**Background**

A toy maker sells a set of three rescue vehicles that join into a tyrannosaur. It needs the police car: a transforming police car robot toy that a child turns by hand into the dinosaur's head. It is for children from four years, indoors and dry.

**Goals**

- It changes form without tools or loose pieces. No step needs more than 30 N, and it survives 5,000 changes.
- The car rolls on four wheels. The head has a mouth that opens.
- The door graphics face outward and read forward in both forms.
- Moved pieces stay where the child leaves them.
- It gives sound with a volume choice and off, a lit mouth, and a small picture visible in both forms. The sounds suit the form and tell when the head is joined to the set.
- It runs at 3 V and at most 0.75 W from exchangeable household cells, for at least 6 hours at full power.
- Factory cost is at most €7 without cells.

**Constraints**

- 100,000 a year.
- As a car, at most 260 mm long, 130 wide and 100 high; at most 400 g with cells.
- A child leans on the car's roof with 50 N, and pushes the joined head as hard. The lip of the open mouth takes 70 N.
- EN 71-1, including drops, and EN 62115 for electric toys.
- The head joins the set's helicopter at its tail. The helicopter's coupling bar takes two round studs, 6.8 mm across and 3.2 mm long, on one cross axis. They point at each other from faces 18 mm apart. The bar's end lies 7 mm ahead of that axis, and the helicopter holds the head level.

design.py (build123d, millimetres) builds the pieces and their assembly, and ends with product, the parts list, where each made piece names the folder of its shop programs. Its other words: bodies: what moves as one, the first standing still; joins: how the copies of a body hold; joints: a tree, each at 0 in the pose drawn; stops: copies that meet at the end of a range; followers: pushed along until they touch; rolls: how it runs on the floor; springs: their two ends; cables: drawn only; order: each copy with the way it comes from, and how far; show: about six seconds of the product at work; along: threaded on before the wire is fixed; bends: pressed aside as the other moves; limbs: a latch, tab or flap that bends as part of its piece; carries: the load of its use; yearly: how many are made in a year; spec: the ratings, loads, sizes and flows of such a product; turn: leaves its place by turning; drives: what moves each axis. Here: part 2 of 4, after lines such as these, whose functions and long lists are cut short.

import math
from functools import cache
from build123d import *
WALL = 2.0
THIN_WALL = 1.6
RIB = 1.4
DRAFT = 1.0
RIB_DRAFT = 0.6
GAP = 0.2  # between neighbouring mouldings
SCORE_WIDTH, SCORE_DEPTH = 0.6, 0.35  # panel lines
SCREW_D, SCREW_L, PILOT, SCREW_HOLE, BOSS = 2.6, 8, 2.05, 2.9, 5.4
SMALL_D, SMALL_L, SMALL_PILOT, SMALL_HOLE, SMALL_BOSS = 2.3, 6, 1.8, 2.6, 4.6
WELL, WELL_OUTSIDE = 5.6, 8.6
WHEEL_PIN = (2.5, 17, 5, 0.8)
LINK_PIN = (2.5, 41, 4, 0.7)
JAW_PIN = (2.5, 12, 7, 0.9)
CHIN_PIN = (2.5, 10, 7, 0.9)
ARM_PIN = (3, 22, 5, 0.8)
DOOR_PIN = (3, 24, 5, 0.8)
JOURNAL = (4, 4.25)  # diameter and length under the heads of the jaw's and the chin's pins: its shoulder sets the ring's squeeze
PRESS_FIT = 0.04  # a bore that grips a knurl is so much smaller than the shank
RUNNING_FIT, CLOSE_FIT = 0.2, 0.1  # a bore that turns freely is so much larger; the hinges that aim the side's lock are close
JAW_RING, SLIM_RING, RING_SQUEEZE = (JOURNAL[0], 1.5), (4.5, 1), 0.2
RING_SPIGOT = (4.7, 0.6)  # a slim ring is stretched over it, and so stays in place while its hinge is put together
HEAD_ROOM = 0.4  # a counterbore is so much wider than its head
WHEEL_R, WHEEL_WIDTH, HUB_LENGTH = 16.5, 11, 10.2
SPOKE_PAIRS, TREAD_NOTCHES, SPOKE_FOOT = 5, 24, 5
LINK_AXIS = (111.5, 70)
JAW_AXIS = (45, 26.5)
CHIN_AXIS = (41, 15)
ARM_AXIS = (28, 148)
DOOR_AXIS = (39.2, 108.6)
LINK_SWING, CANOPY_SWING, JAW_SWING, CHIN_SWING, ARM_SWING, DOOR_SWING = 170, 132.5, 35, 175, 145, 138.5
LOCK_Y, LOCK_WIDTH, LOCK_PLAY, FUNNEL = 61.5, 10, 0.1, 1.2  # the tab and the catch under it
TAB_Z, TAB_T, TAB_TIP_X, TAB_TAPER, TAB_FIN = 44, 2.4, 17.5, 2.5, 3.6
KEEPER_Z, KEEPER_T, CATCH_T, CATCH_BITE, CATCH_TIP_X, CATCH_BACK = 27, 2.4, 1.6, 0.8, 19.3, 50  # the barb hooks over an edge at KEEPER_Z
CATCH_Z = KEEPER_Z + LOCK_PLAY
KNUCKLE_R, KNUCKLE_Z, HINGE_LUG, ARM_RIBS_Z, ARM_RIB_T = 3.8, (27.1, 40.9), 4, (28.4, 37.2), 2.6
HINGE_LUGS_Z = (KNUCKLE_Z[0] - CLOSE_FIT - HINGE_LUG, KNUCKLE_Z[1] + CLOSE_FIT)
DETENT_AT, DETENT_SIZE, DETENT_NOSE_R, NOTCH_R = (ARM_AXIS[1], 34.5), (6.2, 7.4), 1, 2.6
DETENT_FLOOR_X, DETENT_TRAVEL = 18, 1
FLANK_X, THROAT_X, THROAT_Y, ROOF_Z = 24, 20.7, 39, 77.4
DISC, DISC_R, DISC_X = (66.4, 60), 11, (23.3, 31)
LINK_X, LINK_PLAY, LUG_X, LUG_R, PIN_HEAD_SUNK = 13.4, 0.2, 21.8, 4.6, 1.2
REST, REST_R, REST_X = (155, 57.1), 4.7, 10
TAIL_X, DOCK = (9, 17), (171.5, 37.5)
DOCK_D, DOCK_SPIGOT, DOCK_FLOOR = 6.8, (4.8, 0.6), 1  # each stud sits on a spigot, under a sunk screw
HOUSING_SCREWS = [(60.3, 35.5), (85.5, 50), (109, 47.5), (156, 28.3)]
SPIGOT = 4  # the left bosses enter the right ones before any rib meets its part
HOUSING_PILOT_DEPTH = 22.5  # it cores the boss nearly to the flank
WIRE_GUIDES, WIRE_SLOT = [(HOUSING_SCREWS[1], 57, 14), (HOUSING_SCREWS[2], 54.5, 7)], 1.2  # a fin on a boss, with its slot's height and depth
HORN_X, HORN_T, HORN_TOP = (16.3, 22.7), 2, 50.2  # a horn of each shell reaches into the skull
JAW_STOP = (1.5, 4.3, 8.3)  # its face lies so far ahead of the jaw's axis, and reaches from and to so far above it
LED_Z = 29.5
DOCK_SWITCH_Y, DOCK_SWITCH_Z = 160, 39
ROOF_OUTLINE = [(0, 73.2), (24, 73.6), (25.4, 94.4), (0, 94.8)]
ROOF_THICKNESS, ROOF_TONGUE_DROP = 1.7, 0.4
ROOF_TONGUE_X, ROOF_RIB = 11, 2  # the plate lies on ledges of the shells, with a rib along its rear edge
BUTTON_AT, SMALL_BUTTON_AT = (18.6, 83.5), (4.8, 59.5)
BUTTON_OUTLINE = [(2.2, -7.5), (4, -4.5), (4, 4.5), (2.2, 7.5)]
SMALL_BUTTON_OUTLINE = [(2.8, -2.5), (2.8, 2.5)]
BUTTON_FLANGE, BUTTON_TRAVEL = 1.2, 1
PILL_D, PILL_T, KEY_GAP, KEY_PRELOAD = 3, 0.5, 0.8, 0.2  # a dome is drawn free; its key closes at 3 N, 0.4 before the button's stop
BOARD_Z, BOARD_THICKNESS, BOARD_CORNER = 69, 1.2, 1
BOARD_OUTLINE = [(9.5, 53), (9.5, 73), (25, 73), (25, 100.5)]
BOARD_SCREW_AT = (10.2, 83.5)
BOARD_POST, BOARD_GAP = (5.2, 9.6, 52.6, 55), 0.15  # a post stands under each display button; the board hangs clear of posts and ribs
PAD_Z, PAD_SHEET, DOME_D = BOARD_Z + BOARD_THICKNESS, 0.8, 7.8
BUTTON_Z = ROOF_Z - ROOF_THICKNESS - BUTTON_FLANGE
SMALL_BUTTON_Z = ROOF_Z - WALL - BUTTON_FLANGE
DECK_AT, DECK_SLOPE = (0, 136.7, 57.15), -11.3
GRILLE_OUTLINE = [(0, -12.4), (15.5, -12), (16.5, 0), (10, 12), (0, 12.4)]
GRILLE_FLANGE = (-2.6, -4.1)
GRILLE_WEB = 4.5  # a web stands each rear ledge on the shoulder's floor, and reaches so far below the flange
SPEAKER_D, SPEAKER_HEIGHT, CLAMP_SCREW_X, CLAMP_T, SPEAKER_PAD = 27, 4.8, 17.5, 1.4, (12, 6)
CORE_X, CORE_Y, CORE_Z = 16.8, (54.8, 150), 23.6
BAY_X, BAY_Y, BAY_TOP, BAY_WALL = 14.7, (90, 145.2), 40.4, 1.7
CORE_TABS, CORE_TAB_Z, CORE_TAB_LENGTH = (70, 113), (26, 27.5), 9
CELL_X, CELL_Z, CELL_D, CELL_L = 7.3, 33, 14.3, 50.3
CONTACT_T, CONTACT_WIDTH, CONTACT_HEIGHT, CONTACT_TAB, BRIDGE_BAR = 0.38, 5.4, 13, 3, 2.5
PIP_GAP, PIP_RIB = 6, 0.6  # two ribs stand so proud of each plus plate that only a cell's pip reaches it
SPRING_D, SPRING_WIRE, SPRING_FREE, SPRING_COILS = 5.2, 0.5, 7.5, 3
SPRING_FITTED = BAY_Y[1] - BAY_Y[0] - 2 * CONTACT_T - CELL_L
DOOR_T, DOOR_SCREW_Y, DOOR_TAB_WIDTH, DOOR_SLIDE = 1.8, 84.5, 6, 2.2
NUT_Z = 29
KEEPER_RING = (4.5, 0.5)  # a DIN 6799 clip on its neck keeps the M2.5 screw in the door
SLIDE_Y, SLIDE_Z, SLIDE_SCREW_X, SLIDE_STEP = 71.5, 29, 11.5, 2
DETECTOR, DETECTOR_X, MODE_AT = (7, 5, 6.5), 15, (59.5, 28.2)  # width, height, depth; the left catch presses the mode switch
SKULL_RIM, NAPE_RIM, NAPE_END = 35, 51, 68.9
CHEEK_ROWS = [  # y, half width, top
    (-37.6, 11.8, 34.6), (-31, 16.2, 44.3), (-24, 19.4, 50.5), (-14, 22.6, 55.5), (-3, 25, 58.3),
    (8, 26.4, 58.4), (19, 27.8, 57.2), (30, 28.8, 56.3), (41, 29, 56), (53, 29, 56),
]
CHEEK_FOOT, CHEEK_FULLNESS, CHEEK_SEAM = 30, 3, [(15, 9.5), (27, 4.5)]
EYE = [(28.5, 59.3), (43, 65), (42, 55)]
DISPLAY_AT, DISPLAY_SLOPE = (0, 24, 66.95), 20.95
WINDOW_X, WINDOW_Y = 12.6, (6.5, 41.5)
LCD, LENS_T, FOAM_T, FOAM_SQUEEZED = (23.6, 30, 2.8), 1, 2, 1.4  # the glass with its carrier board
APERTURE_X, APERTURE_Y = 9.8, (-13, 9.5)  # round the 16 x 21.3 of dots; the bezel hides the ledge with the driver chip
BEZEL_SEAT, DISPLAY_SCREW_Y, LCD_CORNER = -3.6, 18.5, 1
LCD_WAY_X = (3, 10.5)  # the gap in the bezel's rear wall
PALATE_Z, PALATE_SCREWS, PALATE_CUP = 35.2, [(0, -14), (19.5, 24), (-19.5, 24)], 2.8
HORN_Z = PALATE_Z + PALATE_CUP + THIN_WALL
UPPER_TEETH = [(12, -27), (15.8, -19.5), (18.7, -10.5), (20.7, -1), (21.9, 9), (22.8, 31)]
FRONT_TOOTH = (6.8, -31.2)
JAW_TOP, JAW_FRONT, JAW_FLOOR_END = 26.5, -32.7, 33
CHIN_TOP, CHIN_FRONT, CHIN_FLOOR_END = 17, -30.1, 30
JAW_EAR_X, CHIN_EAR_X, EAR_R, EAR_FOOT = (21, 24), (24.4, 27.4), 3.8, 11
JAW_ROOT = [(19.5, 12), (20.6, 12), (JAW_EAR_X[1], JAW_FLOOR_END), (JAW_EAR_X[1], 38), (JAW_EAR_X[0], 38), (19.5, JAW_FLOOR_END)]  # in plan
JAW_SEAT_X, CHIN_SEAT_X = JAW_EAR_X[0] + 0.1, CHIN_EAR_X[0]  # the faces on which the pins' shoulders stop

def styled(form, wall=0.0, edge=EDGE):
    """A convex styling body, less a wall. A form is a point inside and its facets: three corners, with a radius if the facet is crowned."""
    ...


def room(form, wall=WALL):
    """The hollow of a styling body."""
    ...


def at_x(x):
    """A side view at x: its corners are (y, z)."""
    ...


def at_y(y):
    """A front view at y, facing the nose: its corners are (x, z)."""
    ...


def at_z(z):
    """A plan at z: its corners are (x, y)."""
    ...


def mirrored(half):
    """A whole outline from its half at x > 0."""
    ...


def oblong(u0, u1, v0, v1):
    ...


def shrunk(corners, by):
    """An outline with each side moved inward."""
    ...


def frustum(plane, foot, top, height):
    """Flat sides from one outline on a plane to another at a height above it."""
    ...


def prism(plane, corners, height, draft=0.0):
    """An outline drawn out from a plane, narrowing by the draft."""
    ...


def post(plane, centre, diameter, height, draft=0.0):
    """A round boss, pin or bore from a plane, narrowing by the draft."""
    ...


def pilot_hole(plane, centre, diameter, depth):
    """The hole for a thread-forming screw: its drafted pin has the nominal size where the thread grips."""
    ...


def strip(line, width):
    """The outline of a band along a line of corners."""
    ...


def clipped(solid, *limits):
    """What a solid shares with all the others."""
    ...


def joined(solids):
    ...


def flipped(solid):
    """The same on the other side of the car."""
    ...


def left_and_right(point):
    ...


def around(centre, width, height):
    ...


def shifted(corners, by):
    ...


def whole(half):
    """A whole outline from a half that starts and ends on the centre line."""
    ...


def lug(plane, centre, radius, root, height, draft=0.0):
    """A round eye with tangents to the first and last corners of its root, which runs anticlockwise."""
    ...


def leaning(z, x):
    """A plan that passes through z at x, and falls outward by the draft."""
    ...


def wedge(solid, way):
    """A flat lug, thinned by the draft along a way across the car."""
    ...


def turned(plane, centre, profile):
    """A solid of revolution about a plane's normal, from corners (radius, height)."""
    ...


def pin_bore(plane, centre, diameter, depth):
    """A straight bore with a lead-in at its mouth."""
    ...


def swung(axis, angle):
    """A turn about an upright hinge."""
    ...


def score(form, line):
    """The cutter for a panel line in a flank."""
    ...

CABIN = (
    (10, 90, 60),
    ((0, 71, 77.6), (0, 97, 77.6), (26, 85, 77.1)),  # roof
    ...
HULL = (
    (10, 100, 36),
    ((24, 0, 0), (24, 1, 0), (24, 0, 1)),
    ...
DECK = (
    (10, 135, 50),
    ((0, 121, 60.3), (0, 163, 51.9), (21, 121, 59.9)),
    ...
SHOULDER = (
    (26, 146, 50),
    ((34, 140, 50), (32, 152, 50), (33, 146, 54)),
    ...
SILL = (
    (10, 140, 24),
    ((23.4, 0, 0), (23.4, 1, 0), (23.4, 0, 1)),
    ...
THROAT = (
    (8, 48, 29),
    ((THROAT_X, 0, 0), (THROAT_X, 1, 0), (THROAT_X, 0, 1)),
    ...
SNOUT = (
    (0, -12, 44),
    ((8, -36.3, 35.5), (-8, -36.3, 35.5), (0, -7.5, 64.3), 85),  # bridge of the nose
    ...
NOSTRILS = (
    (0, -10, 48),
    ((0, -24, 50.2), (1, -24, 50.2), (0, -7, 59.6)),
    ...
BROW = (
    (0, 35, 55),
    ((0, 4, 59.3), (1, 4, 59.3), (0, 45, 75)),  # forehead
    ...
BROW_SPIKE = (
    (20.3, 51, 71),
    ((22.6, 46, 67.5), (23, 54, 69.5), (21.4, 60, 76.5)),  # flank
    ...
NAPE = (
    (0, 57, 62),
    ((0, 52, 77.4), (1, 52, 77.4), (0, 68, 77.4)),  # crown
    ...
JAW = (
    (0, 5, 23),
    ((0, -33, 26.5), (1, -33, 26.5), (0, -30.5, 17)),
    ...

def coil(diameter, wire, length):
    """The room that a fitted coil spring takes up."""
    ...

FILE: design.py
@cache
def make_wheel():
    with BuildPart() as wheel:
        # tyre and rim, cored from the back
        with BuildSketch(Plane.XZ):
            with BuildLine():
                Polyline(
                    (14.2, WHEEL_WIDTH), (11.7, WHEEL_WIDTH), (11.1, WHEEL_WIDTH - 0.6), (10.9, SPOKE_FOOT), (12.4, SPOKE_FOOT),
                    (12.6, WHEEL_WIDTH - 1.9), (14.2, WHEEL_WIDTH - 1.9), (14.7, 0), (WHEEL_R, 0), (WHEEL_R - 0.15, WHEEL_WIDTH - 2.6),
                )
                RadiusArc((WHEEL_R - 0.15, WHEEL_WIDTH - 2.6), (14.2, WHEEL_WIDTH), -2.8)
            make_face()
        revolve(axis=Axis.Z)
        with BuildSketch(at_z(WHEEL_WIDTH / 2)):
            with PolarLocations(WHEEL_R + 0.3, TREAD_NOTCHES):
                Trapezoid(2.2, 1.9, 70, rotation=90)
        extrude(amount=WHEEL_WIDTH / 2, taper=-DRAFT, mode=Mode.SUBTRACT)
        # hub, with five mock bolts
        add(turned(Plane.XY, (0, 0), [(0, 0), (3, 0), (3.1, SPOKE_FOOT), (4.6, SPOKE_FOOT), (4.5, HUB_LENGTH - 1), (2.8, HUB_LENGTH - 1), (2.7, HUB_LENGTH), (0, HUB_LENGTH)]))
        with PolarLocations(3.7, SPOKE_PAIRS, 36), Locations((0, 0, HUB_LENGTH - 1)):
            Cylinder(0.6, 1.4)
        # spokes in pairs, on a web
        add(post(at_z(SPOKE_FOOT), (0, 0), 24.8, -1.4, DRAFT))
        with PolarLocations(0, SPOKE_PAIRS):
            for side in (1, -1):
                add(prism(at_z(SPOKE_FOOT), strip([(3.9, 1.5 * side), (11.4, 2.7 * side)], 2), 4, 3))
        add(post(at_z(HUB_LENGTH), (0, 0), WHEEL_PIN[0] + RUNNING_FIT, -HUB_LENGTH, -RIB_DRAFT), mode=Mode.SUBTRACT)
    return wheel.part


def pin_profile(size, journal=None):
    """Corners (radius, height) of a headed pin: its head stands on z = 0."""
    shank, length, head, height = size
    neck = [(shank / 2, -journal[1]), (journal[0] / 2, -journal[1]), (journal[0] / 2, 0)] if journal else [(shank / 2, 0)]
    return [(0, -length), (shank / 2 - 0.25, -length), (shank / 2, -length + 0.5), *neck, (head / 2, 0), (head / 2, height - 0.3), (head / 2 - 0.4, height), (0, height)]


def headed_pin(size, journal=None):
    with BuildPart() as pin:
        with BuildSketch(Plane.XZ):
            Polygon(*pin_profile(size, journal), align=None)
        revolve(axis=Axis.Z)
    return pin.part


def make_wheel_pin():
    return headed_pin(WHEEL_PIN)


def make_link_pin():
    return headed_pin(LINK_PIN)


def make_jaw_pin():
    return headed_pin(JAW_PIN, JOURNAL)


def make_chin_pin():
    return headed_pin(CHIN_PIN, JOURNAL)


def make_door_pin():
    return headed_pin(DOOR_PIN)


def make_arm_pin():
    return headed_pin(ARM_PIN)


# ---------------------------------------------------------------- housing

DECK_PLANE = Plane(DECK_AT).rotated((DECK_SLOPE, 0, 0))
HOUSING_FORMS = (CABIN, HULL, DECK, SHOULDER, SILL, THROAT)
FOLDED = swung(ARM_AXIS, ARM_SWING) * swung(DOOR_AXIS, -DOOR_SWING)  # takes a place on the left side piece from the car to the head


def disc_body(wall=0.0):
    """The round boss behind the canopy."""
    outer = DISC_X[1] - wall
    return turned(at_x(0), DISC, [(0, 18), (DISC_R - wall + 0.2, 18), (DISC_R - wall, outer - 1.8), (DISC_R - wall - 1.6, outer), (0, outer)])


def link_rest(wall=0.0):
    """The barrel on the deck, on which the roof link lies in head mode."""
    radius = REST_R - wall
    length = REST_X + 3 - 2 * wall  # its end is recessed by one wall
    barrel = post(at_x(-3), REST, 2 * radius, length, DRAFT)
    return [barrel, prism(at_x(-3), oblong(REST[0] - radius + 0.4, REST[0] + radius - 0.4, 48, REST[1]), length - 0.4, DRAFT)]


def tail_lug(wall=0.0):
    outline = [(161.7, 46.3), (161.7, 28.4), (174.5, 31.6), (177.2, 34), (178.2, 37.7), (177.2, 41), (174.5, 43)]
    return prism(at_x(TAIL_X[0] - wall), shrunk(outline, 0.9 * wall), TAIL_X[1] - TAIL_X[0], DRAFT)


def housing_hollow(wall):
    return [*(room(form, wall) for form in HOUSING_FORMS), disc_body(wall), *link_rest(wall), tail_lug(wall)]


def housing_trims():
    """Openings toward the centre plane, for the skull, the roof plate, the grille, the lower core, and between the lugs."""
    edge = [(-1, ROOF_OUTLINE[0][1] - GAP), *shifted(ROOF_OUTLINE[1:2], (GAP, -GAP)), *shifted(ROOF_OUTLINE[2:3], (GAP, GAP)), (-1, ROOF_OUTLINE[3][1] + GAP)]
    return [
        prism(at_x(0), oblong(20, 200, 0, 100), -20),
        prism(at_x(DISC_X[0]), oblong(50, 71.8, NAPE_RIM - 0.5, DISC[1] + 4.6), -25, -RIB_DRAFT),
        prism(at_x(18.8), oblong(50, NAPE_END + GAP, DISC[1], 85), -20, -RIB_DRAFT),
        prism(at_z(ROOF_Z - 3.2), edge, 12),
        prism(DECK_PLANE.offset(-4), shrunk(whole(GRILLE_OUTLINE), -GAP), 8),
        prism(at_x(CORE_X + GAP), oblong(CORE_Y[0] - GAP, CORE_Y[1] + GAP, 10, 27), -18, -RIB_DRAFT),
        prism(at_x(LINK_X + LINK_PLAY), [(103, 71.1), (112.3, 61.6), (123, 59.5), (123, 78), (103, 78)], -15, -RIB_DRAFT),
        prism(at_x(TAIL_X[0]), [(162.6, 25), (185, 25), (185, 48), (163.1, 48), (163.1, 43.5), (162.6, 42.5)], -10, -RIB_DRAFT),
    ]


def lug_pocket():
    """Cores out the foot of the roof link's lug from its inner side."""
    return prism(at_x(LINK_X), [(107.3, 68), (113.6, 61.7), (119, 61), (116, 67), (111, 66.8), (108.3, 69)], LUG_X - LINK_X - WALL, DRAFT)


def ring_ramp(axis, radius, side):
    """Bevels the inner edge of a left lug, on the side from which the roof link's friction ring slides in."""
    inner = RING_SPIGOT[0] / 2 + SLIM_RING[1] - 0.25
    bevel = turned(at_x(LINK_X + LINK_PLAY), axis, [(inner, -1), (radius + 0.2, -1), (radius + 0.2, 0.6), (inner, 0)])
    return clipped(bevel, prism(at_x(0), shifted(around(axis, 12, 12), (6 * side[0], 6 * side[1])), 30))


def disc_well(wall=0.0):
    """The well for the screw that holds the skull, or that well with a wall round it."""
    return post(at_x(DISC_X[0] + THIN_WALL - wall), DISC, WELL + 2 * wall, 9, -DRAFT)


def inner_rib(corners, to_x, form=HULL):
    """A rib from the flank to near the centre."""
    return clipped(prism(at_x(to_x), corners, 36 - to_x, -RIB_DRAFT), room(form, WALL / 2))


def guide_rib(corners, to_x, form=HULL):
    """The same with a tapered nose, which finds the edge of a part as the shells close."""
    return inner_rib(corners, to_x + 1, form).fuse(frustum(at_x(to_x + 1), corners, shrunk(corners, 0.45), -1))


def grille_ledges():
    """Two ledges under the grille's flange; the rear one reaches out of the shoulder, and stands on a web."""
    def on_deck(corners):
        return [(p.Y, p.Z) for p in (DECK_PLANE.from_local_coords((0, *corner)) for corner in corners)]

    top, width, nose_x = GRILLE_FLANGE[1] - 0.15, 4, 16
    front, rear = -11.5, 9
    ledges = [guide_rib(on_deck(around((v, top - RIB / 2), width, RIB)), nose_x, form) for v, form in ((front, DECK), (rear, SHOULDER))]
    web = on_deck(oblong(rear - RIB / 2, rear + RIB / 2, GRILLE_FLANGE[1] - GRILLE_WEB, top - RIB / 2))
    return [*ledges, inner_rib(web, nose_x + 1, SHOULDER)]


def arm_pin_bore():
    return pin_bore(at_z(HINGE_LUGS_Z[0]), ARM_AXIS, ARM_PIN[0] - PRESS_FIT, ARM_PIN[1] + 0.5)


def detent_pocket(wall=0.0):
    """The blind pocket of the detent, open to the outside, or the sleeve round it."""
    width, height = (size + CLOSE_FIT + 2 * wall for size in DETENT_SIZE)
    return prism(at_x(DETENT_FLOOR_X - wall), around(DETENT_AT, width, height), FLANK_X - DETENT_FLOOR_X + 1, -RIB_DRAFT)


def lock_slot(low, high):
    """A slot through the flank, with a funnel outside; it is wide enough for the swing about either hinge."""
    slot = oblong(LOCK_Y - LOCK_WIDTH / 2 - 1.6, LOCK_Y + LOCK_WIDTH / 2 + 1.2, low, high)
    return [prism(at_x(FLANK_X - WALL - 1), slot, WALL), frustum(at_x(FLANK_X - FUNNEL), slot, shrunk(slot, -FUNNEL - 0.2), FUNNEL + 0.2)]


def keeper_window(depth=KEEPER_T + 1):
    """In the head, the catch's barb drops into this window of the keeper."""
    outline = oblong(CATCH_TIP_X - 0.5, FLANK_X - WALL, LOCK_Y - LOCK_WIDTH / 2 - 1, LOCK_Y + LOCK_WIDTH / 2 + 0.6)
    return FOLDED * prism(at_z(KEEPER_Z + 0.5), outline, -depth, -RIB_DRAFT)


def keeper():
    """A shelf ahead of the arm's lower lug, into which the side's catch clicks in the head.."""
    outline = oblong(FLANK_X - 1.5, 33, ARM_AXIS[1] - 18.4, ARM_AXIS[1] - 2)
    lead_in = [(FLANK_X - FUNNEL, KEEPER_Z + 1), (FLANK_X - FUNNEL, KEEPER_Z), (FLANK_X + GAP, KEEPER_Z - FUNNEL), (FLANK_X + GAP, KEEPER_Z - 5), (30, KEEPER_Z - 5), (30, KEEPER_Z + 1)]
    shelf = wedge(prism(at_z(KEEPER_Z - KEEPER_T), outline, KEEPER_T), 1)
    return shelf.cut(FOLDED * prism(at_y(LOCK_Y + 15), lead_in, 30), keeper_window())


def tab_rib():
    """In the head, the side's tab runs under this rib, which holds the catch down in its keeper.."""
    y, under = ARM_AXIS[1] - 6.4, TAB_Z + TAB_T / 2 + LOCK_PLAY
    section = [(FLANK_X - 1, under), (30.5, under + 0.08), (32.4, under + 1), (32.4, under + 3.6), (FLANK_X - 1, under + 1.2)]
    return clipped(prism(at_y(y + WALL / 2), section, WALL), prism(at_x(FLANK_X - 1), around((y, under), WALL, 12), 12, RIB_DRAFT))


def horn_outline():
    """The horn's channel, seen from the side; it ends in the hull's front wall."""
    top, screw_y = HORN_Z + HORN_T, PALATE_SCREWS[1][1]
    return [(screw_y + 3.4, HORN_Z), (53.8, HORN_Z), (53.8, HORN_TOP), (50.5, HORN_TOP), (38, 46.5), (screw_y + 3.4, top + 3)]


def horn_hollow(wall=WALL):
    return prism(at_x(HORN_X[0]), shrunk(horn_outline(), wall), HORN_X[1] - HORN_X[0] - wall, DRAFT)


def horn_hole():
    return post(at_z(HORN_Z - 1), PALATE_SCREWS[1], SCREW_HOLE, HORN_T + 2)


def horn():
    """A channel from the hull's front. A palate screw clamps its tip to the skull, far ahead of the screw at the nape.."""
    screw_y, top, width = PALATE_SCREWS[1][1], HORN_Z + HORN_T, HORN_X[1] - HORN_X[0]
    tip = [(screw_y - 4.2, HORN_Z + 0.6), (screw_y - 2.8, HORN_Z), (screw_y + 4, HORN_Z), (screw_y + 4, top), (screw_y - 2.8, top), (screw_y - 4.2, top - 0.6)]
    channel = prism(at_x(HORN_X[0]), horn_outline(), width, RIB_DRAFT).fuse(prism(at_x(HORN_X[0]), tip, width, RIB_DRAFT))
    root = prism(at_z(HORN_Z), [(0, 51.95), (HORN_X[0] + 1, 51.75), (HORN_X[0] + 1, 53), (0, 53)], HORN_TOP - HORN_Z - 0.1)  # its face is drafted toward the core
    return channel.fuse(root).cut(horn_hollow(), horn_hole())


def board_post():
    """It takes the push on a display button off the board.."""
    x0, x1, y0, y1 = BOARD_POST
    top = BOARD_Z - BOARD_GAP
    section = [(x0, NAPE_RIM - 1.5), (x1, NAPE_RIM - 1.5), (x1, top), (x0 + 0.8, top), (x0, top - 0.5)]
    return prism(at_y(y0), section, y0 - y1)

@cache
def housing_half():
    """What the left and the right shell have in common."""
    with BuildPart() as shell:
        for form in HOUSING_FORMS:
            add(styled(form))
        add([disc_body(), *link_rest(), tail_lug()])
        add(lug(at_x(LINK_X), LINK_AXIS, LUG_R, [(105, 68), (112, 60.2), (122.7, 58.4)], LUG_X - LINK_X, DRAFT))
        add([lug_pocket(), post(at_x(REST_X), REST, 2 * (REST_R - WALL), -WALL, 3)], mode=Mode.SUBTRACT)
        add(score(CABIN, [(76.5, 71.4), (93.5, 70.9), (110.5, 55.5), (106.5, 50.5), (92, 49)]), mode=Mode.SUBTRACT)
        for cutter in (*housing_hollow(WALL), *housing_trims()):
            add(cutter, mode=Mode.SUBTRACT)
        # well in the round boss
        add(clipped(disc_well(THIN_WALL), disc_body(WALL / 2)))
        add([disc_well(), post(at_x(DISC_X[0]), DISC, SCREW_HOLE, THIN_WALL)], mode=Mode.SUBTRACT)
        # the roof link's lug has a ramp for its ring, and a counterbore
        add([ring_ramp(LINK_AXIS, LUG_R, (0, 1)), post(at_x(LUG_X), LINK_AXIS, LINK_PIN[2] + HEAD_ROOM, -PIN_HEAD_SUNK)], mode=Mode.SUBTRACT)
        # lugs above and below the arm's knuckle, a rib behind each, the keeper, and the pocket of the detent
        for z, rib_z, form in zip(HINGE_LUGS_Z, (HINGE_LUGS_Z[0] + 0.1, HINGE_LUGS_Z[1] + 0.7), (SILL, HULL)):
            add(wedge(lug(at_z(z), ARM_AXIS, KNUCKLE_R, [(FLANK_X - 1.5, ARM_AXIS[1] + 4.2), (FLANK_X - 1.5, ARM_AXIS[1] - 4.2)], HINGE_LUG), 1))
            add(inner_rib(oblong(ARM_AXIS[1] - 10, ARM_AXIS[1] + 12, rib_z, rib_z + THIN_WALL), CORE_X + 0.5, form))
        add([keeper(), tab_rib(), clipped(detent_pocket(1.3), room(HULL, WALL / 2))])
        add([arm_pin_bore(), detent_pocket()], mode=Mode.SUBTRACT)
        # slots for the fender's tab and for its catch
        add(lock_slot(TAB_Z - TAB_T / 2 - LOCK_PLAY, TAB_Z + TAB_T / 2 + LOCK_PLAY), mode=Mode.SUBTRACT)
        add(lock_slot(KEEPER_Z, CATCH_Z + CATCH_T + CATCH_BITE + 0.5), mode=Mode.SUBTRACT)
        # a rib on each side of the door's screw keeps the nut square in its trap
        for y in (DOOR_SCREW_Y - 1.5 - RIB, DOOR_SCREW_Y + 1.5):
            add(inner_rib(oblong(y, y + RIB, NUT_Z + 2.1, NUT_Z + 10), 0.2))
        # ribs that hold the lower core, the board and the grille
        for y in CORE_TABS:
            add(guide_rib(oblong(y, y + CORE_TAB_LENGTH, CORE_TAB_Z[1] + 0.15, CORE_TAB_Z[1] + 0.15 + RIB), CORE_X + 0.2))
        add(guide_rib(oblong(CORE_TABS[1], CORE_TABS[1] + CORE_TAB_LENGTH, CORE_TAB_Z[0] - 0.1 - RIB, CORE_TAB_Z[0] - 0.1), CORE_X + 0.2, SILL))
        for y in (78, 90):
            add(guide_rib(oblong(y, y + 5, BOARD_Z - BOARD_GAP - RIB, BOARD_Z - BOARD_GAP), 22.3, CABIN))
        add(grille_ledges())
        # ledges under the roof plate's front edge and under its rear rib
        under, front, rear = ROOF_Z - ROOF_THICKNESS, ROOF_OUTLINE[0][1], ROOF_OUTLINE[3][1]
        add(clipped(prism(at_x(ROOF_TONGUE_X + 0.5), oblong(front - 3.6, front + 1.5, under - 0.14 - THIN_WALL, under - 0.14), 20, -RIB_DRAFT), room(CABIN, 0.6)))
        add(inner_rib(oblong(rear - ROOF_RIB, rear + 10, under - ROOF_RIB - THIN_WALL, under - ROOF_RIB), 0, CABIN))
        # the hull's front edge falls outward to the horn, from the post under the board
        add(prism(leaning(HORN_TOP, HORN_X[0]), oblong(BOARD_POST[1] - 0.5, FLANK_X + 1, 50, BOARD_POST[3]), 2), mode=Mode.SUBTRACT)
        add([horn(), board_post()])
        # boss for the jaw's pin, and the block that stops the jaw's horn
        ahead, low, high = JAW_STOP
        add([post(at_x(THROAT_X - 1), JAW_AXIS, BOSS + 0.4, -7, DRAFT), post(at_x(THROAT_X - 1), JAW_AXIS, BOSS + 0.4, JAW_SEAT_X - THROAT_X + 1)])
        add(prism(at_x(THROAT_X - 1), shifted(oblong(-ahead - 3.8, -ahead, low, high), JAW_AXIS), JAW_EAR_X[1] - THROAT_X + 1.2, RIB_DRAFT))
        add(pin_bore(at_x(JAW_SEAT_X), JAW_AXIS, JAW_PIN[0] - PRESS_FIT, -9), mode=Mode.SUBTRACT)
        # half a seat for the LED in the throat
        add(inner_rib(oblong(THROAT_Y + 1.5, THROAT_Y + 3.6, LED_Z - 1.2, LED_Z + 3), 0, THROAT))
        add(turned(at_y(THROAT_Y), (0, LED_Z), [(0, 1), (1.6, 1), (1.6, -1.3), (2, -1.3), (2, -2.4), (1.6, -2.4), (1.6, -5), (0, -5)]), mode=Mode.SUBTRACT)
        # half a pocket for the docking switch
        width, height, depth = DETECTOR
        for z in (DOCK_SWITCH_Z - height / 2 - 0.3 - RIB, DOCK_SWITCH_Z + height / 2 + 0.3):
            add(inner_rib(oblong(DOCK_SWITCH_Y - depth - 1.5, DOCK_SWITCH_Y + 1.8, z, z + RIB), 0))
        add(inner_rib(oblong(DOCK_SWITCH_Y - depth - 1.5, DOCK_SWITCH_Y - depth - 0.2, DOCK_SWITCH_Z - 3, DOCK_SWITCH_Z + 3), 2.6))
        add(inner_rib(oblong(DOCK_SWITCH_Y - depth - 1, DOCK_SWITCH_Y + 1.8, DOCK_SWITCH_Z - RIB / 2, DOCK_SWITCH_Z + RIB / 2), width / 2 + 0.1))
        add(post(at_y(DOCK_SWITCH_Y), (0, DOCK_SWITCH_Z), 2.4, -5), mode=Mode.SUBTRACT)
        # seat of the docking connector
        add(post(at_x(TAIL_X[1] - 1), DOCK, DOCK_D + 0.2, TAIL_X[0] - TAIL_X[1] + 1, DRAFT))
        add(post(at_x(TAIL_X[0]), DOCK, DOCK_SPIGOT[0] + CLOSE_FIT, DOCK_SPIGOT[1]), mode=Mode.SUBTRACT)
        add(pilot_hole(at_x(TAIL_X[0]), DOCK, SMALL_PILOT, TAIL_X[1] - TAIL_X[0] - WALL), mode=Mode.SUBTRACT)
    return shell.part


def to_flank(solids):
    """The parts of bosses that lie inside the flank."""
    inside = joined([room(form, WALL / 2) for form in (HULL, CABIN, DECK, SILL)])
    return [clipped(solid, inside) for solid in solids]


def screw_well(at, wall=0.0):
    """A well from the right flank to a housing screw's head, or that well with a wall round it."""
    return post(at_x(SPIGOT + WALL - wall), at, WELL + 2 * wall, 34, -RIB_DRAFT)


def boss_dimple(at, wall=0.0):
    """Cores out, from outside, the root of a boss that reaches into the wider cabin."""
    return post(at_x(FLANK_X - WALL - wall), at, 3 + 2 * wall, 14, -DRAFT)


def wire_guide(boss, slot_z, depth):
    """A fin on a screw boss, whose slot keeps the leads away from the seam."""
    fin = inner_rib(oblong(boss[0] - RIB / 2, boss[0] + RIB / 2, boss[1] + 2, slot_z + 3), 0.5, CABIN)
    return fin.cut(prism(at_x(0), around((boss[0], slot_z), 4, WIRE_SLOT + 0.2), depth, RIB_DRAFT))


def make_housing_left():
    with BuildPart() as shell:
        add(housing_half())
        add(to_flank([post(at_x(0), at, BOSS, 34, -RIB_DRAFT) for at in HOUSING_SCREWS]))
        add([turned(at_x(0), at, [(0, 0), (BOSS / 2, 0), (BOSS / 2 - 0.04, 0.6 - SPIGOT), (BOSS / 2 - 0.6, -SPIGOT), (0, -SPIGOT)]) for at in HOUSING_SCREWS])
        add([wire_guide(*guide) for guide in WIRE_GUIDES])
        # a rib under the front boss keeps the mode switch in its pocket
        top = MODE_AT[1] + DETECTOR[1] / 2 + 0.15
        add(guide_rib(oblong(MODE_AT[0], MODE_AT[0] + RIB, top, top + 3), DETECTOR_X - DETECTOR[2] - 0.5))
        add([pilot_hole(at_x(-SPIGOT), at, PILOT, HOUSING_PILOT_DEPTH) for at in HOUSING_SCREWS], mode=Mode.SUBTRACT)
        add([boss_dimple(at) for at in HOUSING_SCREWS[1:3]], mode=Mode.SUBTRACT)
        add(post(at_x(LINK_X), LINK_AXIS, LINK_PIN[0] + RUNNING_FIT, 10), mode=Mode.SUBTRACT)
    return shell.part


def socket_for_boss(at):
    """The chamfered recess in a right well that a left boss enters."""
    radius = (BOSS + GAP) / 2
    return turned(at_x(0), at, [(0, 0), (radius + 0.5, 0), (radius, 0.5), (radius - 0.04, SPIGOT), (0, SPIGOT)])


def make_housing_right():
    with BuildPart() as shell:
        add(housing_half())
        add(to_flank([post(at_x(0), at, WELL_OUTSIDE, 34, -RIB_DRAFT) for at in HOUSING_SCREWS]))
        for at in HOUSING_SCREWS:
            add([screw_well(at), post(at_x(0), at, SCREW_HOLE, SPIGOT + WALL), socket_for_boss(at)], mode=Mode.SUBTRACT)
        add(pin_bore(at_x(LINK_X + LINK_PLAY), LINK_AXIS, LINK_PIN[0] - PRESS_FIT, 10), mode=Mode.SUBTRACT)
        mirror(about=Plane.YZ, mode=Mode.REPLACE)
    return shell.part


@cache
def make_dock_connector():
    """A stud that plugs into the helicopter of the set."""
    radius, hole, (spigot, length) = DOCK_D / 2, SMALL_HOLE / 2, DOCK_SPIGOT
    with BuildPart() as stud:
        with BuildSketch(Plane.XZ):
            Polygon(
                (hole, -length), (spigot / 2 - 0.2, -length), (spigot / 2, 0.2 - length), (spigot / 2, 0), (radius, 0), (radius - 0.05, 2.9), (radius - 0.25, 3.2),
                (2.3, 3.2), (2.26, DOCK_FLOOR), (hole, DOCK_FLOOR), align=None,
            )
        revolve(axis=Axis.Z)
    return stud.part


# ---------------------------------------------------------------- roof, buttons and board


def make_roof_plate():
    under = ROOF_Z - ROOF_THICKNESS
    front, rear = ROOF_OUTLINE[0][1], ROOF_OUTLINE[3][1]
    with BuildPart() as plate:
        add(prism(at_z(under), whole(ROOF_OUTLINE), ROOF_THICKNESS, DRAFT))
        # a tongue under the housing's roof at each end
        for edge, way in ((front, -1), (rear, 1)):
            low, high = under - ROOF_RIB + 0.15, under - ROOF_TONGUE_DROP
            section = [(-0.1, under), (-ROOF_RIB, under), (-ROOF_RIB, low), (1.5, low), (1.5, high), (-0.1, high)]
            add(prism(at_x(-ROOF_TONGUE_X), [(edge + way * y, z) for y, z in section], 2 * ROOF_TONGUE_X))
        # the rear rib lies on the shells' drafted ledges; its ends are bevelled to slide onto them
        reach = ROOF_OUTLINE[1][0]
        rib = [(0, under - ROOF_RIB), (reach - 1.5, under - ROOF_RIB + (reach - 1.5) * math.tan(math.radians(RIB_DRAFT))), (reach, under - 1), (reach, under), (0, under)]
        add(prism(at_y(rear - ROOF_RIB), whole(rib), -RIB))
        for at in left_and_right(BUTTON_AT):
            add(prism(at_z(under), shifted(shrunk(mirrored(BUTTON_OUTLINE), -GAP), at), ROOF_THICKNESS), mode=Mode.SUBTRACT)
        for at in left_and_right(BOARD_SCREW_AT):
            add(post(at_z(under), at, SMALL_BOSS + 0.2, BOARD_Z + BOARD_THICKNESS - under, DRAFT))
            add(pilot_hole(at_z(PAD_Z), at, SMALL_PILOT, under + 0.3 - PAD_Z), mode=Mode.SUBTRACT)
    return plate.part


@cache
def make_button():
    outline, top = mirrored(BUTTON_OUTLINE), 7.4
    with BuildPart() as button:
        add(prism(Plane.XY, shrunk(outline, -1), BUTTON_FLANGE))
        add(prism(at_z(BUTTON_FLANGE), outline, top - BUTTON_FLANGE, DRAFT))
        # the cap falls away toward the tail and the sides
        add(prism(at_x(-6), [(2.5, top), (8, 4.3), (8, top)], 12), mode=Mode.SUBTRACT)
        chamfer(button.edges().group_by(Axis.Z)[-1].filter_by(lambda e: e.center().Y < 2), 0.9)
        # cored on both sides of the web that bears on the dome
        for y0, y1, depth in ((-5.3, -0.8, 5.4), (0.8, 4.8, 4.2)):
            add(prism(Plane.XY, oblong(-2, 2, y0, y1), depth, 2), mode=Mode.SUBTRACT)
        # two feet end the stroke on the board
        for y in (7.3, -7.3):
            add(prism(Plane.XY, around((0, y), 3.4, 1.6), PAD_Z + BUTTON_TRAVEL - BUTTON_Z, DRAFT))
    return button.part


@cache
def make_display_button():
    outline = mirrored(SMALL_BUTTON_OUTLINE)
    with BuildPart() as button:
        add(prism(Plane.XY, shrunk(outline, -1), BUTTON_FLANGE))
        add(prism(at_z(BUTTON_FLANGE), outline, 3.3, DRAFT))
        chamfer(button.edges().group_by(Axis.Z)[-1], 0.6)
        add(post(Plane.XY, (0, 0), 2.2, 2.6, 2), mode=Mode.SUBTRACT)
        # a foot ahead of the dome ends the stroke on the board
        add(prism(Plane.XY, oblong(-2, 2, -6, -3), BUTTON_FLANGE))
        add(prism(Plane.XY, oblong(-2, 2, -6, -4.6), PAD_Z + BUTTON_TRAVEL - SMALL_BUTTON_Z, DRAFT))
    return button.part


KEYS = [*((at, BUTTON_Z) for at in left_and_right(BUTTON_AT)), *((at, SMALL_BUTTON_Z) for at in left_and_right(SMALL_BUTTON_AT))]


def dome_hollow(at, top):
    """The inside of a key's dome, with the post that carries its carbon pill."""
    foot, height = DOME_D / 2 - 0.7, top + KEY_PRELOAD - PAD_Z
    return turned(at_z(PAD_Z), at, [(0, KEY_GAP + PILL_T), (PILL_D / 2, KEY_GAP + PILL_T), (PILL_D / 2 + 0.05, height - 1.6), (1.9, height - 1.6), (foot, PAD_SHEET - 0.3), (foot, 0), (0, 0)])


def make_key_pad():
    """Four silicone domes on one sheet."""
    with BuildPart() as pad:
        with BuildSketch(at_z(PAD_Z)):
            Polygon(*mirrored([(9.3, 55.2), (9.3, 64.5), (5, 66), (5, 77), (23.5, 78.5), (23.5, 88.5)]), align=None)
            with Locations(*left_and_right(BOARD_SCREW_AT)):
                Circle(SMALL_BOSS / 2 + 0.05, mode=Mode.SUBTRACT)
        extrude(amount=PAD_SHEET)
        for at, top in KEYS:
            height = top + KEY_PRELOAD - PAD_Z
            add(turned(at_z(PAD_Z), at, [(0, PAD_SHEET), (DOME_D / 2, PAD_SHEET), (2.5, height - 1.2), (2.4, height), (0, height)]))
            add(dome_hollow(at, top), mode=Mode.SUBTRACT)
    return pad.part


def make_main_board():
    """Drawn with the side of its parts up."""
    with BuildPart() as board:
        with BuildSketch() as outline:
            Polygon(*mirrored(BOARD_OUTLINE), align=None)
            fillet(outline.vertices(), BOARD_CORNER)
            with Locations(*left_and_right(BOARD_SCREW_AT)):
                Circle(SMALL_HOLE / 2, mode=Mode.SUBTRACT)
        extrude(amount=BOARD_THICKNESS)
    return board.part


# ---------------------------------------------------------------- speaker


def grille_cap(wall=0.0):
    return prism(at_z(GRILLE_FLANGE[1] - 1), shrunk(whole(GRILLE_OUTLINE), wall - 0.04), 1 - GRILLE_FLANGE[1] + 1 - wall, DRAFT)


def make_grille():
    top, under = GRILLE_FLANGE
    rows = {-7.6: 7, -3.8: 9, 0: 9, 3.8: 7, 7.6: 5}
    with BuildPart() as grille:
        add(clipped(grille_cap(), prism(at_z(under), oblong(-30, 30, -30, 30), 10)))
        chamfer(grille.edges().group_by(Axis.Z)[-1], 0.8)
        add(prism(at_z(under), mirrored([(15, -15.5), (19.8, -11), (19.8, 11), (15, 15.5)]), top - under))
        add(grille_cap(THIN_WALL), mode=Mode.SUBTRACT)
        # sound slots
        with BuildSketch(at_z(-1)):
            for y, count in rows.items():
                with Locations((0, y)), GridLocations(2.8, 0, count, 1):
                    SlotOverall(2.6, 1.3, rotation=90)
        extrude(amount=3, mode=Mode.SUBTRACT)
        # two arcs of a ring seat, and bosses for the clamp
        ring = turned(at_z(under), (0, 0), [(SPEAKER_D / 2 + 0.15, 0), (SPEAKER_D / 2 + 1.6, 0), (SPEAKER_D / 2 + 1.5, -2.5), (SPEAKER_D / 2 + 0.25, -2.5)])
        add([clipped(ring, prism(at_z(under), arc, -3)) for arc in (oblong(-7.5, 7.5, -20, 0), oblong(-20, 20, 4, 20))])
        for at in left_and_right((CLAMP_SCREW_X, 0)):
            add(post(at_z(under), at, SMALL_BOSS, -SPEAKER_HEIGHT - FOAM_SQUEEZED, RIB_DRAFT))
            add(pilot_hole(at_z(under - SPEAKER_HEIGHT - FOAM_SQUEEZED), at, SMALL_PILOT, SMALL_L), mode=Mode.SUBTRACT)
    return grille.part


def make_speaker_clamp():
    with BuildPart() as clamp:
        with BuildSketch():
            SlotCenterToCenter(2 * CLAMP_SCREW_X, 6.6)
            with Locations(*left_and_right((CLAMP_SCREW_X, 0))):
                Circle(SMALL_HOLE / 2, mode=Mode.SUBTRACT)
        extrude(amount=CLAMP_T)
    return clamp.part


def make_speaker_pad():
    """Foam that presses the speaker into its seat."""
    with BuildPart() as pad:
        with BuildSketch():
            RectangleRounded(*SPEAKER_PAD, LCD_CORNER)
        extrude(amount=FOAM_T)
    return pad.part


# ---------------------------------------------------------------- lower core and cells

SHELF_Z = CORE_Z + DOOR_T
SHELF_Y = DOOR_SCREW_Y - 4.5 - DOOR_SLIDE - GAP
CONTACT_YS = (BAY_Y[0], BAY_Y[1] - CONTACT_T)


def cell_bay(wall=0.0):
    """The bay, or the bay with a wall round it."""
    top = oblong(-BAY_X - wall, BAY_X + wall, BAY_Y[0] - wall, BAY_Y[1] + wall)
    return prism(at_z(BAY_TOP + wall), top, CORE_Z - BAY_TOP - wall, -RIB_DRAFT)


def door_shelf(wall=0.0):
    """The recess in front of the bay, in which the battery door slides shut."""
    outline = mirrored([(5 + wall, SHELF_Y - wall), (5 + wall, BAY_Y[0] - DOOR_SLIDE - GAP - wall), (BAY_X + 0.1 + wall, BAY_Y[0] - DOOR_SLIDE - GAP - wall), (BAY_X + 0.1 + wall, BAY_Y[0] + 0.5)])
    return prism(at_z(CORE_Z), outline, DOOR_T + wall)


def switch_recess(wall=0.0):
    return prism(at_z(SLIDE_Z - THIN_WALL + wall), around((0, SLIDE_Y), 13 + 2 * wall, 7.5 + 2 * wall), CORE_Z - SLIDE_Z + THIN_WALL - wall, -3)


def door_tab_way():
    half = DOOR_TAB_WIDTH / 2 + GAP
    return prism(at_z(CORE_Z), oblong(-half, half, BAY_Y[1] - 1, BAY_Y[1] + BAY_WALL + 0.3), 2 * DOOR_T + 0.1)


def make_lower_core():
    width, height, depth = DETECTOR
    floor = CORE_Z + DOOR_T
    with BuildPart() as core:
        add(prism(at_z(CORE_Z), oblong(-CORE_X, CORE_X, *CORE_Y), DOOR_T))
        add([cell_bay(BAY_WALL), door_shelf(THIN_WALL), switch_recess(THIN_WALL)])
        # tabs that lie between the shells' ribs
        for y in CORE_TABS:
            section = [(CORE_X - 1.4, floor), (CORE_X, floor), (CORE_X, CORE_TAB_Z[0]), (CORE_X + 3, CORE_TAB_Z[0]), (CORE_X + 3, CORE_TAB_Z[1]), (CORE_X - 1.4, CORE_TAB_Z[1])]
            tab = prism(at_y(y), section, -CORE_TAB_LENGTH)
            add([tab, flipped(tab)])
        # nut trap, for ISO 4032 M2.5
        add(turned(at_z(0), (0, DOOR_SCREW_Y - 0.5), [(0, floor), (4.7, floor), (4.6, NUT_Z + 1.5), (4.1, NUT_Z + 2), (0, NUT_Z + 2)]))
        with BuildSketch(at_z(NUT_Z)):
            with Locations((0, DOOR_SCREW_Y)):
                RegularPolygon(2.6, 6, major_radius=False)
        extrude(amount=3, mode=Mode.SUBTRACT)
        # a stepped slot lets the loosened screw and its clip slide with the door
        for across, top in ((KEEPER_RING[0] + 2 * GAP, NUT_Z - RIB), (SCREW_HOLE, NUT_Z + 3)):
            with BuildSketch(at_z(CORE_Z)):
                with Locations((0, DOOR_SCREW_Y - DOOR_SLIDE / 2)):
                    SlotCenterToCenter(DOOR_SLIDE, across, rotation=90)
            extrude(amount=top - CORE_Z, mode=Mode.SUBTRACT)
        add([cell_bay(), door_shelf(), switch_recess(), door_tab_way()], mode=Mode.SUBTRACT)
        # two ribs beside each plus plate keep the flat end of a reversed cell off it
        for x, y, way in ((-CELL_X, BAY_Y[0], 1), (CELL_X, BAY_Y[1], -1)):
            for side in (1, -1):
                rib = around((x + side * (PIP_GAP + RIB) / 2, y + way * (CONTACT_T + PIP_RIB - 0.9)), RIB, 2)
                add(prism(at_z(BAY_TOP), rib, BRIDGE_BAR + 0.3 - CONTACT_HEIGHT, RIB_DRAFT))
        # slots for the contacts' tabs
        for y in (BAY_Y[0], BAY_Y[1] - 1):
            for x in (CELL_X, -CELL_X):
                add(prism(at_z(BAY_TOP - 1), oblong(x - CONTACT_TAB / 2 - GAP, x + CONTACT_TAB / 2 + GAP, y, y + 1), 4), mode=Mode.SUBTRACT)
        # the slide switch's slot and bosses
        add(prism(at_z(CORE_Z), around((0, SLIDE_Y), 3.4 + 2 * SLIDE_STEP, 3.4), 8), mode=Mode.SUBTRACT)
        for at in left_and_right((SLIDE_SCREW_X, SLIDE_Y)):
            add(post(at_z(floor), at, SMALL_BOSS + 0.2, SLIDE_Z + 2 - floor, DRAFT))
            add(pilot_hole(at_z(SLIDE_Z + 2), at, SMALL_PILOT, CORE_Z + 1.2 - SLIDE_Z - 2), mode=Mode.SUBTRACT)
        # pocket for the mode switch, with gaps for its plunger and its leads
        seat = oblong(DETECTOR_X - depth - 0.1, DETECTOR_X + 0.1, MODE_AT[0] - width / 2 - 0.1, MODE_AT[0] + width / 2 + 0.1)
        add(prism(at_z(floor), shrunk(seat, -1.05), 2.9, DRAFT))
        add(prism(at_z(MODE_AT[1] - height / 2), shrunk(seat, 0.05), 5, -DRAFT), mode=Mode.SUBTRACT)
        add(prism(at_z(MODE_AT[1] - 1.3), oblong(DETECTOR_X - depth - 2, CORE_X, MODE_AT[0] - 2.4, MODE_AT[0] + 2.4), 5), mode=Mode.SUBTRACT)
    return core.part


def door_ridge(wall=0.0):
    section = [(97, CORE_Z + wall + 0.5), (114, 15 + wall), (121 - wall / 2, 15 + wall), (123.5 - wall, 20 + wall), (141, CORE_Z + wall + 0.5)]
    section = [*section, (141, SHELF_Z + wall), (97, SHELF_Z + wall)]
    plan = prism(at_z(SHELF_Z + 2), oblong(-BAY_X + 0.6 + wall, BAY_X - 0.6 - wall, 90, 145), -15, 3)
    return clipped(prism(at_x(-20), section, 40), plan)


def make_battery_door():
    rear, half = BAY_Y[1] - GAP, BAY_X - 0.1
    with BuildPart() as door:
        with BuildSketch(at_z(CORE_Z)):
            Polygon(*mirrored([(4.6, DOOR_SCREW_Y), (4.6, BAY_Y[0] + GAP), (half, BAY_Y[0] + GAP), (half, rear)]), align=None)
            with Locations((0, DOOR_SCREW_Y)):
                Circle(4.5)
        extrude(amount=DOOR_T)
        add(door_ridge())
        add(door_ridge(THIN_WALL), mode=Mode.SUBTRACT)
        add(prism(at_z(14), around((0, 117.3), 10, 3), 4), mode=Mode.SUBTRACT)
        # a rib under each cell
        for x in (CELL_X, -CELL_X):
            add(clipped(prism(at_z(SHELF_Z), oblong(x - 0.6, x + 0.6, 96, 142), -11, -RIB_DRAFT), door_ridge(THIN_WALL / 2)))
        # a cup round the screw's head
        add(turned(at_z(CORE_Z), (0, DOOR_SCREW_Y), [(2.8, 0), (4.3, 0), (4.1, -2.1), (2.9, -2.1)]))
        add(post(at_z(CORE_Z), (0, DOOR_SCREW_Y), SCREW_HOLE, DOOR_T), mode=Mode.SUBTRACT)
        # a tab between the cells hooks over the lower core's rear edge; a heel under it runs up to that edge
        heel = [(-1.4, -DOOR_T), (BAY_WALL, -DOOR_T), (BAY_WALL, 0.1)]
        section = [*heel, (BAY_WALL + DOOR_SLIDE, 0.1), (BAY_WALL + DOOR_SLIDE, 1.2), (2.5, 1.6), (-1.4, 1.6)]
        add(prism(at_x(-DOOR_TAB_WIDTH / 2), shifted(section, (rear, SHELF_Z)), DOOR_TAB_WIDTH))
    return door.part


def contact_outline(cells):
    """A leg with a tab for each cell; two legs are joined by a bar under the plus plate's ribs. The shoulders lie at y = 0."""
    xs = [0] if cells == 1 else [CELL_X, -CELL_X]
    half, tab, height = CONTACT_WIDTH / 2, CONTACT_TAB / 2, 6.5 if cells == 1 else 4.5
    legs = [[(x + half, 0), (x + tab, 0), (x + tab, height), (x - tab, height), (x - tab, 0), (x - half, 0)] for x in xs]
    crotch = [(xs[0] - half, BRIDGE_BAR - CONTACT_HEIGHT), (half - xs[0], BRIDGE_BAR - CONTACT_HEIGHT), *legs[1]] if cells == 2 else []
    return [(-xs[0] - half, -CONTACT_HEIGHT), (xs[0] + half, -CONTACT_HEIGHT), *legs[0], *crotch]


CONTACT_EYE, CONTACT_EYE_D, CONTACT_CORNER, CONTACT_BEND_R = (0, 5), 1.2, 0.3, 0.4


def contact_blank(cells):
    with BuildPart() as plate:
        with BuildSketch() as outline:
            Polygon(*contact_outline(cells), align=None)
            fillet(outline.vertices(), CONTACT_CORNER)
            if cells == 1:
                with Locations(CONTACT_EYE):
                    Circle(CONTACT_EYE_D / 2, mode=Mode.SUBTRACT)
        extrude(amount=CONTACT_T)
    return plate.part


def contact(cells):
    """The blank, with its tabs folded over the bay's end wall once it is fitted."""
    blank, start = contact_blank(cells), BAY_WALL - 0.1
    end = start + math.pi / 2 * (CONTACT_BEND_R + CONTACT_T / 2)
    bend = Axis((0, start, CONTACT_T + CONTACT_BEND_R), (1, 0, 0))
    with BuildPart() as plate:
        add(blank.split(at_y(start), Keep.TOP))
        revolve(plate.faces().group_by(Axis.Y)[-1], bend, 90)
        add(clipped(blank, prism(at_y(end), oblong(-20, 20, -1, 1), -10)).translate((0, start - end, 0)).rotate(bend, 90))
    return plate.part


def make_cell_contact():
    return contact(1)


def make_bridge_contact():
    return contact(2)


def make_cell_spring():
    return coil(SPRING_D, SPRING_WIRE, SPRING_FITTED)


# ---------------------------------------------------------------- skull and display

DISPLAY_PLANE = Plane(DISPLAY_AT).rotated((DISPLAY_SLOPE, 0, 0))
LCD_Z = BEZEL_SEAT - LENS_T - LCD[2]
BACK_Z = LCD_Z - FOAM_SQUEEZED
SKULL_FORMS = (SNOUT, NOSTRILS, BROW, NAPE)


@cache
def cheeks(wall=0.0):
    """The smooth body of lips and cheeks, lofted through its rows."""
    sections = []
    for k, (y, half, top) in enumerate(CHEEK_ROWS):
        before, after = CHEEK_ROWS[max(k - 1, 0)], CHEEK_ROWS[min(k + 1, len(CHEEK_ROWS) - 1)]
        half, top = (size - wall * math.hypot(1, (after[i] - before[i]) / (after[0] - before[0])) for i, size in ((1, half), (2, top)))
        if k == 0:
            y, half, top = y + wall, half + wall * 0.65, top + wall * 1.4
        if k == len(CHEEK_ROWS) - 1:
            y -= wall
        points = []
        for angle in (math.radians(a) for a in range(0, 181, 15)):
            reach = (abs(math.cos(angle)) ** CHEEK_FULLNESS + math.sin(angle) ** CHEEK_FULLNESS) ** (-1 / CHEEK_FULLNESS)
            lean = 1 - 0.03 * reach * math.sin(angle)
            points.append((half * reach * math.cos(angle) * lean, y, CHEEK_FOOT + (top - CHEEK_FOOT) * reach * math.sin(angle)))
        sections.append(Wire([Edge.make_spline(points, parameters=list(range(len(points)))), Edge.make_line(points[-1], points[0])]))
    return Solid.make_loft(sections)


def skull_hollow(wall):
    return [cheeks(wall), *(room(form, wall) for form in SKULL_FORMS)]


def skull_trim():
    """All that lies under the skull's rim and behind its nape."""
    rim = [(-50, SKULL_RIM), (38, SKULL_RIM), (50.5, 45), (51.5, NAPE_RIM), (NAPE_END, NAPE_RIM), (NAPE_END - 0.5, 90), (100, 90), (100, 10), (-50, 10)]
    return prism(at_x(-45), rim, 90)


def nape_boss():
    """The left of the two bosses that the housing's round bosses are screwed to, and its pilot hole."""
    return post(at_x(17), DISC, 5.6, DISC_X[0] - 17, DRAFT), post(at_x(14), DISC, PILOT, 10)


def make_skull():
    boss, pilot = nape_boss()
    with BuildPart() as skull:
        # a seam runs down each cheek
        seam = prism(at_z(45), strip(CHEEK_SEAM, SCORE_WIDTH), 16, -DRAFT).cut(cheeks(SCORE_DEPTH))
        add(cheeks().cut(seam, flipped(seam)))
        for form in SKULL_FORMS:
            add(styled(form))
        add([styled(BROW_SPIKE), flipped(styled(BROW_SPIKE))])
        # eyes
        socket = prism(at_x(15), EYE, 20).cut(room(BROW, 0.8), prism(at_x(15), shrunk(EYE, 1.9), 20))
        add([socket, flipped(socket)], mode=Mode.SUBTRACT)
        for cutter in (*skull_hollow(WALL), skull_trim()):
            add(cutter, mode=Mode.SUBTRACT)
        # window of the display, holes of the display buttons
        add(prism(at_z(52), oblong(-WINDOW_X, WINDOW_X, *WINDOW_Y), 30), mode=Mode.SUBTRACT)
        for at in left_and_right(SMALL_BUTTON_AT):
            add(prism(at_z(SMALL_BUTTON_Z), shifted(shrunk(mirrored(SMALL_BUTTON_OUTLINE), -GAP), at), 6), mode=Mode.SUBTRACT)
        add([boss, flipped(boss)])
        add([pilot, flipped(pilot)], mode=Mode.SUBTRACT)
        # bosses for the palate; the rear two stand on the housing's horns, and each has a rib to the cheek
        for at in PALATE_SCREWS:
            foot = at_z(HORN_Z + HORN_T if at[0] else HORN_Z)
            inside = joined([cheeks(WALL / 2), room(BROW, WALL / 2)]) if at[0] else room(SNOUT, WALL / 2)
            add(clipped(post(foot, at, BOSS, 30, -DRAFT), inside))
            if at[0]:
                add(clipped(prism(foot.offset(0.5), around((at[0] + math.copysign(6, at[0]), at[1]), 8, RIB), 12, -RIB_DRAFT), cheeks(WALL / 2)))
            add(pilot_hole(foot, at, PILOT, 11 if at[0] else 17), mode=Mode.SUBTRACT)
    return skull.part


def tooth(z, at, width, length, height):
    """A tooth that tapers to a blunt point."""
    x, y = at
    foot = [(x - width / 2, y - length / 4), (x, y - length / 2), (x + width / 2, y - length / 4), (x + width / 2, y + length / 4), (x, y + length / 2), (x - width / 2, y + length / 4)]
    waist, tip = ([(x + (u - x) * k, y + (v - y) * k) for u, v in foot] for k in (0.8, 0.3))
    return [frustum(at_z(z), foot, waist, 0.65 * height), frustum(at_z(z + 0.65 * height), waist, tip, 0.35 * height)]


def palate_cup(at, wall=0.0):
    return post(at_z(PALATE_Z), at, WELL + 2 * wall, PALATE_CUP + wall, DRAFT)

def make_palate():
    outline = mirrored([(8, -33), (10.8, -32.5), (13.4, -29.5), (16.4, -23.5), (19.7, -14), (22.4, -3), (23.5, 8), (25.2, 20), (26, 36), (19, 38), (19, 44)])
    with BuildPart() as palate:
        add(prism(at_z(PALATE_Z), outline, THIN_WALL))
        for x, y in UPPER_TEETH:
            for at in left_and_right((x, y)):
                add(tooth(PALATE_Z, at, 3.2, 6, -7.5))
        for at in left_and_right(FRONT_TOOTH):
            add(tooth(PALATE_Z, at, 4.4, 3.4, JAW_TOP - PALATE_Z))
        add([palate_cup(at, THIN_WALL) for at in PALATE_SCREWS])
        for at in PALATE_SCREWS:
            add([palate_cup(at), post(at_z(PALATE_Z), at, SCREW_HOLE, 6)], mode=Mode.SUBTRACT)
        # two ribs hold the display up against the forehead
        above = prism(DISPLAY_PLANE.offset(BACK_Z - CLAMP_T), oblong(-30, 30, -40, 40), 30)
        for x in (8, -8):
            add(prism(at_z(PALATE_Z + THIN_WALL), oblong(x - 0.9, x + 0.9, 17, 37), 28, RIB_DRAFT).cut(above))
    return palate.part


def make_bezel():
    half, length = LCD[0] / 2 + 0.1, LCD[1] / 2 + 0.1
    with BuildPart() as bezel:
        add(prism(at_z(-WALL), oblong(-WINDOW_X + GAP, WINDOW_X - GAP, -18.6, 17.8), WALL, 2))
        add(prism(at_z(BEZEL_SEAT), mirrored([(11, -21), (half + 1.5, -17), (half + 1.5, 17), (11, 21)]), -WALL - BEZEL_SEAT))
        add(prism(at_z(BEZEL_SEAT), oblong(-half - 1.4, half + 1.4, -length - 1.4, length + 1.4), BACK_Z - BEZEL_SEAT, RIB_DRAFT))
        for y in (DISPLAY_SCREW_Y, -DISPLAY_SCREW_Y):
            add(post(at_z(BEZEL_SEAT), (0, y), SMALL_BOSS, BACK_Z - BEZEL_SEAT, RIB_DRAFT))
            add(pilot_hole(at_z(BACK_Z), (0, y), SMALL_PILOT, SMALL_L - CLAMP_T + 0.6), mode=Mode.SUBTRACT)
        # pocket for lens and LCD, the funnel over them, and a way out for its cable, which also clears the lens's gate
        add(prism(at_z(BEZEL_SEAT), oblong(-half, half, -length, length), -6, -RIB_DRAFT), mode=Mode.SUBTRACT)
        aperture = oblong(-APERTURE_X, APERTURE_X, *APERTURE_Y)
        add([prism(at_z(BEZEL_SEAT), aperture, 1), frustum(at_z(BEZEL_SEAT + 1), aperture, oblong(-11.2, 11.2, -16, 16.2), -BEZEL_SEAT - 1)], mode=Mode.SUBTRACT)
        add(prism(at_z(BEZEL_SEAT), oblong(*LCD_WAY_X, length - 1, length + 3), -6), mode=Mode.SUBTRACT)
    return bezel.part


def make_lens():
    with BuildPart() as lens:
        with BuildSketch():
            RectangleRounded(LCD[0], LCD[1], LCD_CORNER)
        extrude(amount=LENS_T)
    return lens.part


def make_display_pad():
    """Foam that presses the LCD into its pocket."""
    with BuildPart() as pad:
        with BuildSketch():
            RectangleRounded(LCD[0], LCD[1], LCD_CORNER)
        extrude(amount=FOAM_T)
    return pad.part


def make_display_back():
    with BuildPart() as back:
        with BuildSketch():
            RectangleRounded(LCD[0] + 2.6, LCD[1] + 1, 1.5)
            SlotCenterToCenter(2 * DISPLAY_SCREW_Y, 5.6, rotation=90)
            with Locations((0, DISPLAY_SCREW_Y), (0, -DISPLAY_SCREW_Y)):
                Circle(SMALL_HOLE / 2, mode=Mode.SUBTRACT)
        extrude(amount=CLAMP_T)
    return back.part


# ---------------------------------------------------------------- jaws


def behind(y, half):
    """What lies behind the end of a jaw's floor, over its whole width."""
    return prism(at_z(0), oblong(-half, half, y + 0.3, 60), 40, -DRAFT)


def above_and_ahead(top, front):
    """What lies over a jaw's rim, and ahead of the flat that blunts its lip."""
    return prism(at_z(top), oblong(-40, 40, -40, 60), 10), prism(at_y(front), oblong(-20, 20, top - 5, top + 1), 5)


def jaw_bores():
    """Through the left ear: the jaw's own pin turns in the first, the chin's pin is pressed into the second."""
    return (
        pin_bore(at_x(JAW_EAR_X[1] + 0.15), JAW_AXIS, JOURNAL[0] + RUNNING_FIT, -4),
        pin_bore(at_x(CHIN_SEAT_X), CHIN_AXIS, CHIN_PIN[0] - PRESS_FIT, JOURNAL[1] - CHIN_PIN[1] - 0.5),
    )


def jaw_open(corners):
    """Corners on the shut jaw, from where they lie about its axis when the mouth is open."""
    return shifted([tuple(Vector(p).rotate(Axis.Z, -JAW_SWING))[:2] for p in corners], JAW_AXIS)


def jaw_root():
    """A crank that joins the left ear to the wall over its whole height; it leans as the ear does."""
    foot, top = (shifted(JAW_ROOT, ((z - EAR_FOOT) * math.tan(math.radians(RIB_DRAFT)), 0)) for z in (CHIN_TOP, JAW_TOP))
    return frustum(at_z(CHIN_TOP), foot, top, JAW_TOP - CHIN_TOP).cut(room(JAW, WALL / 2))
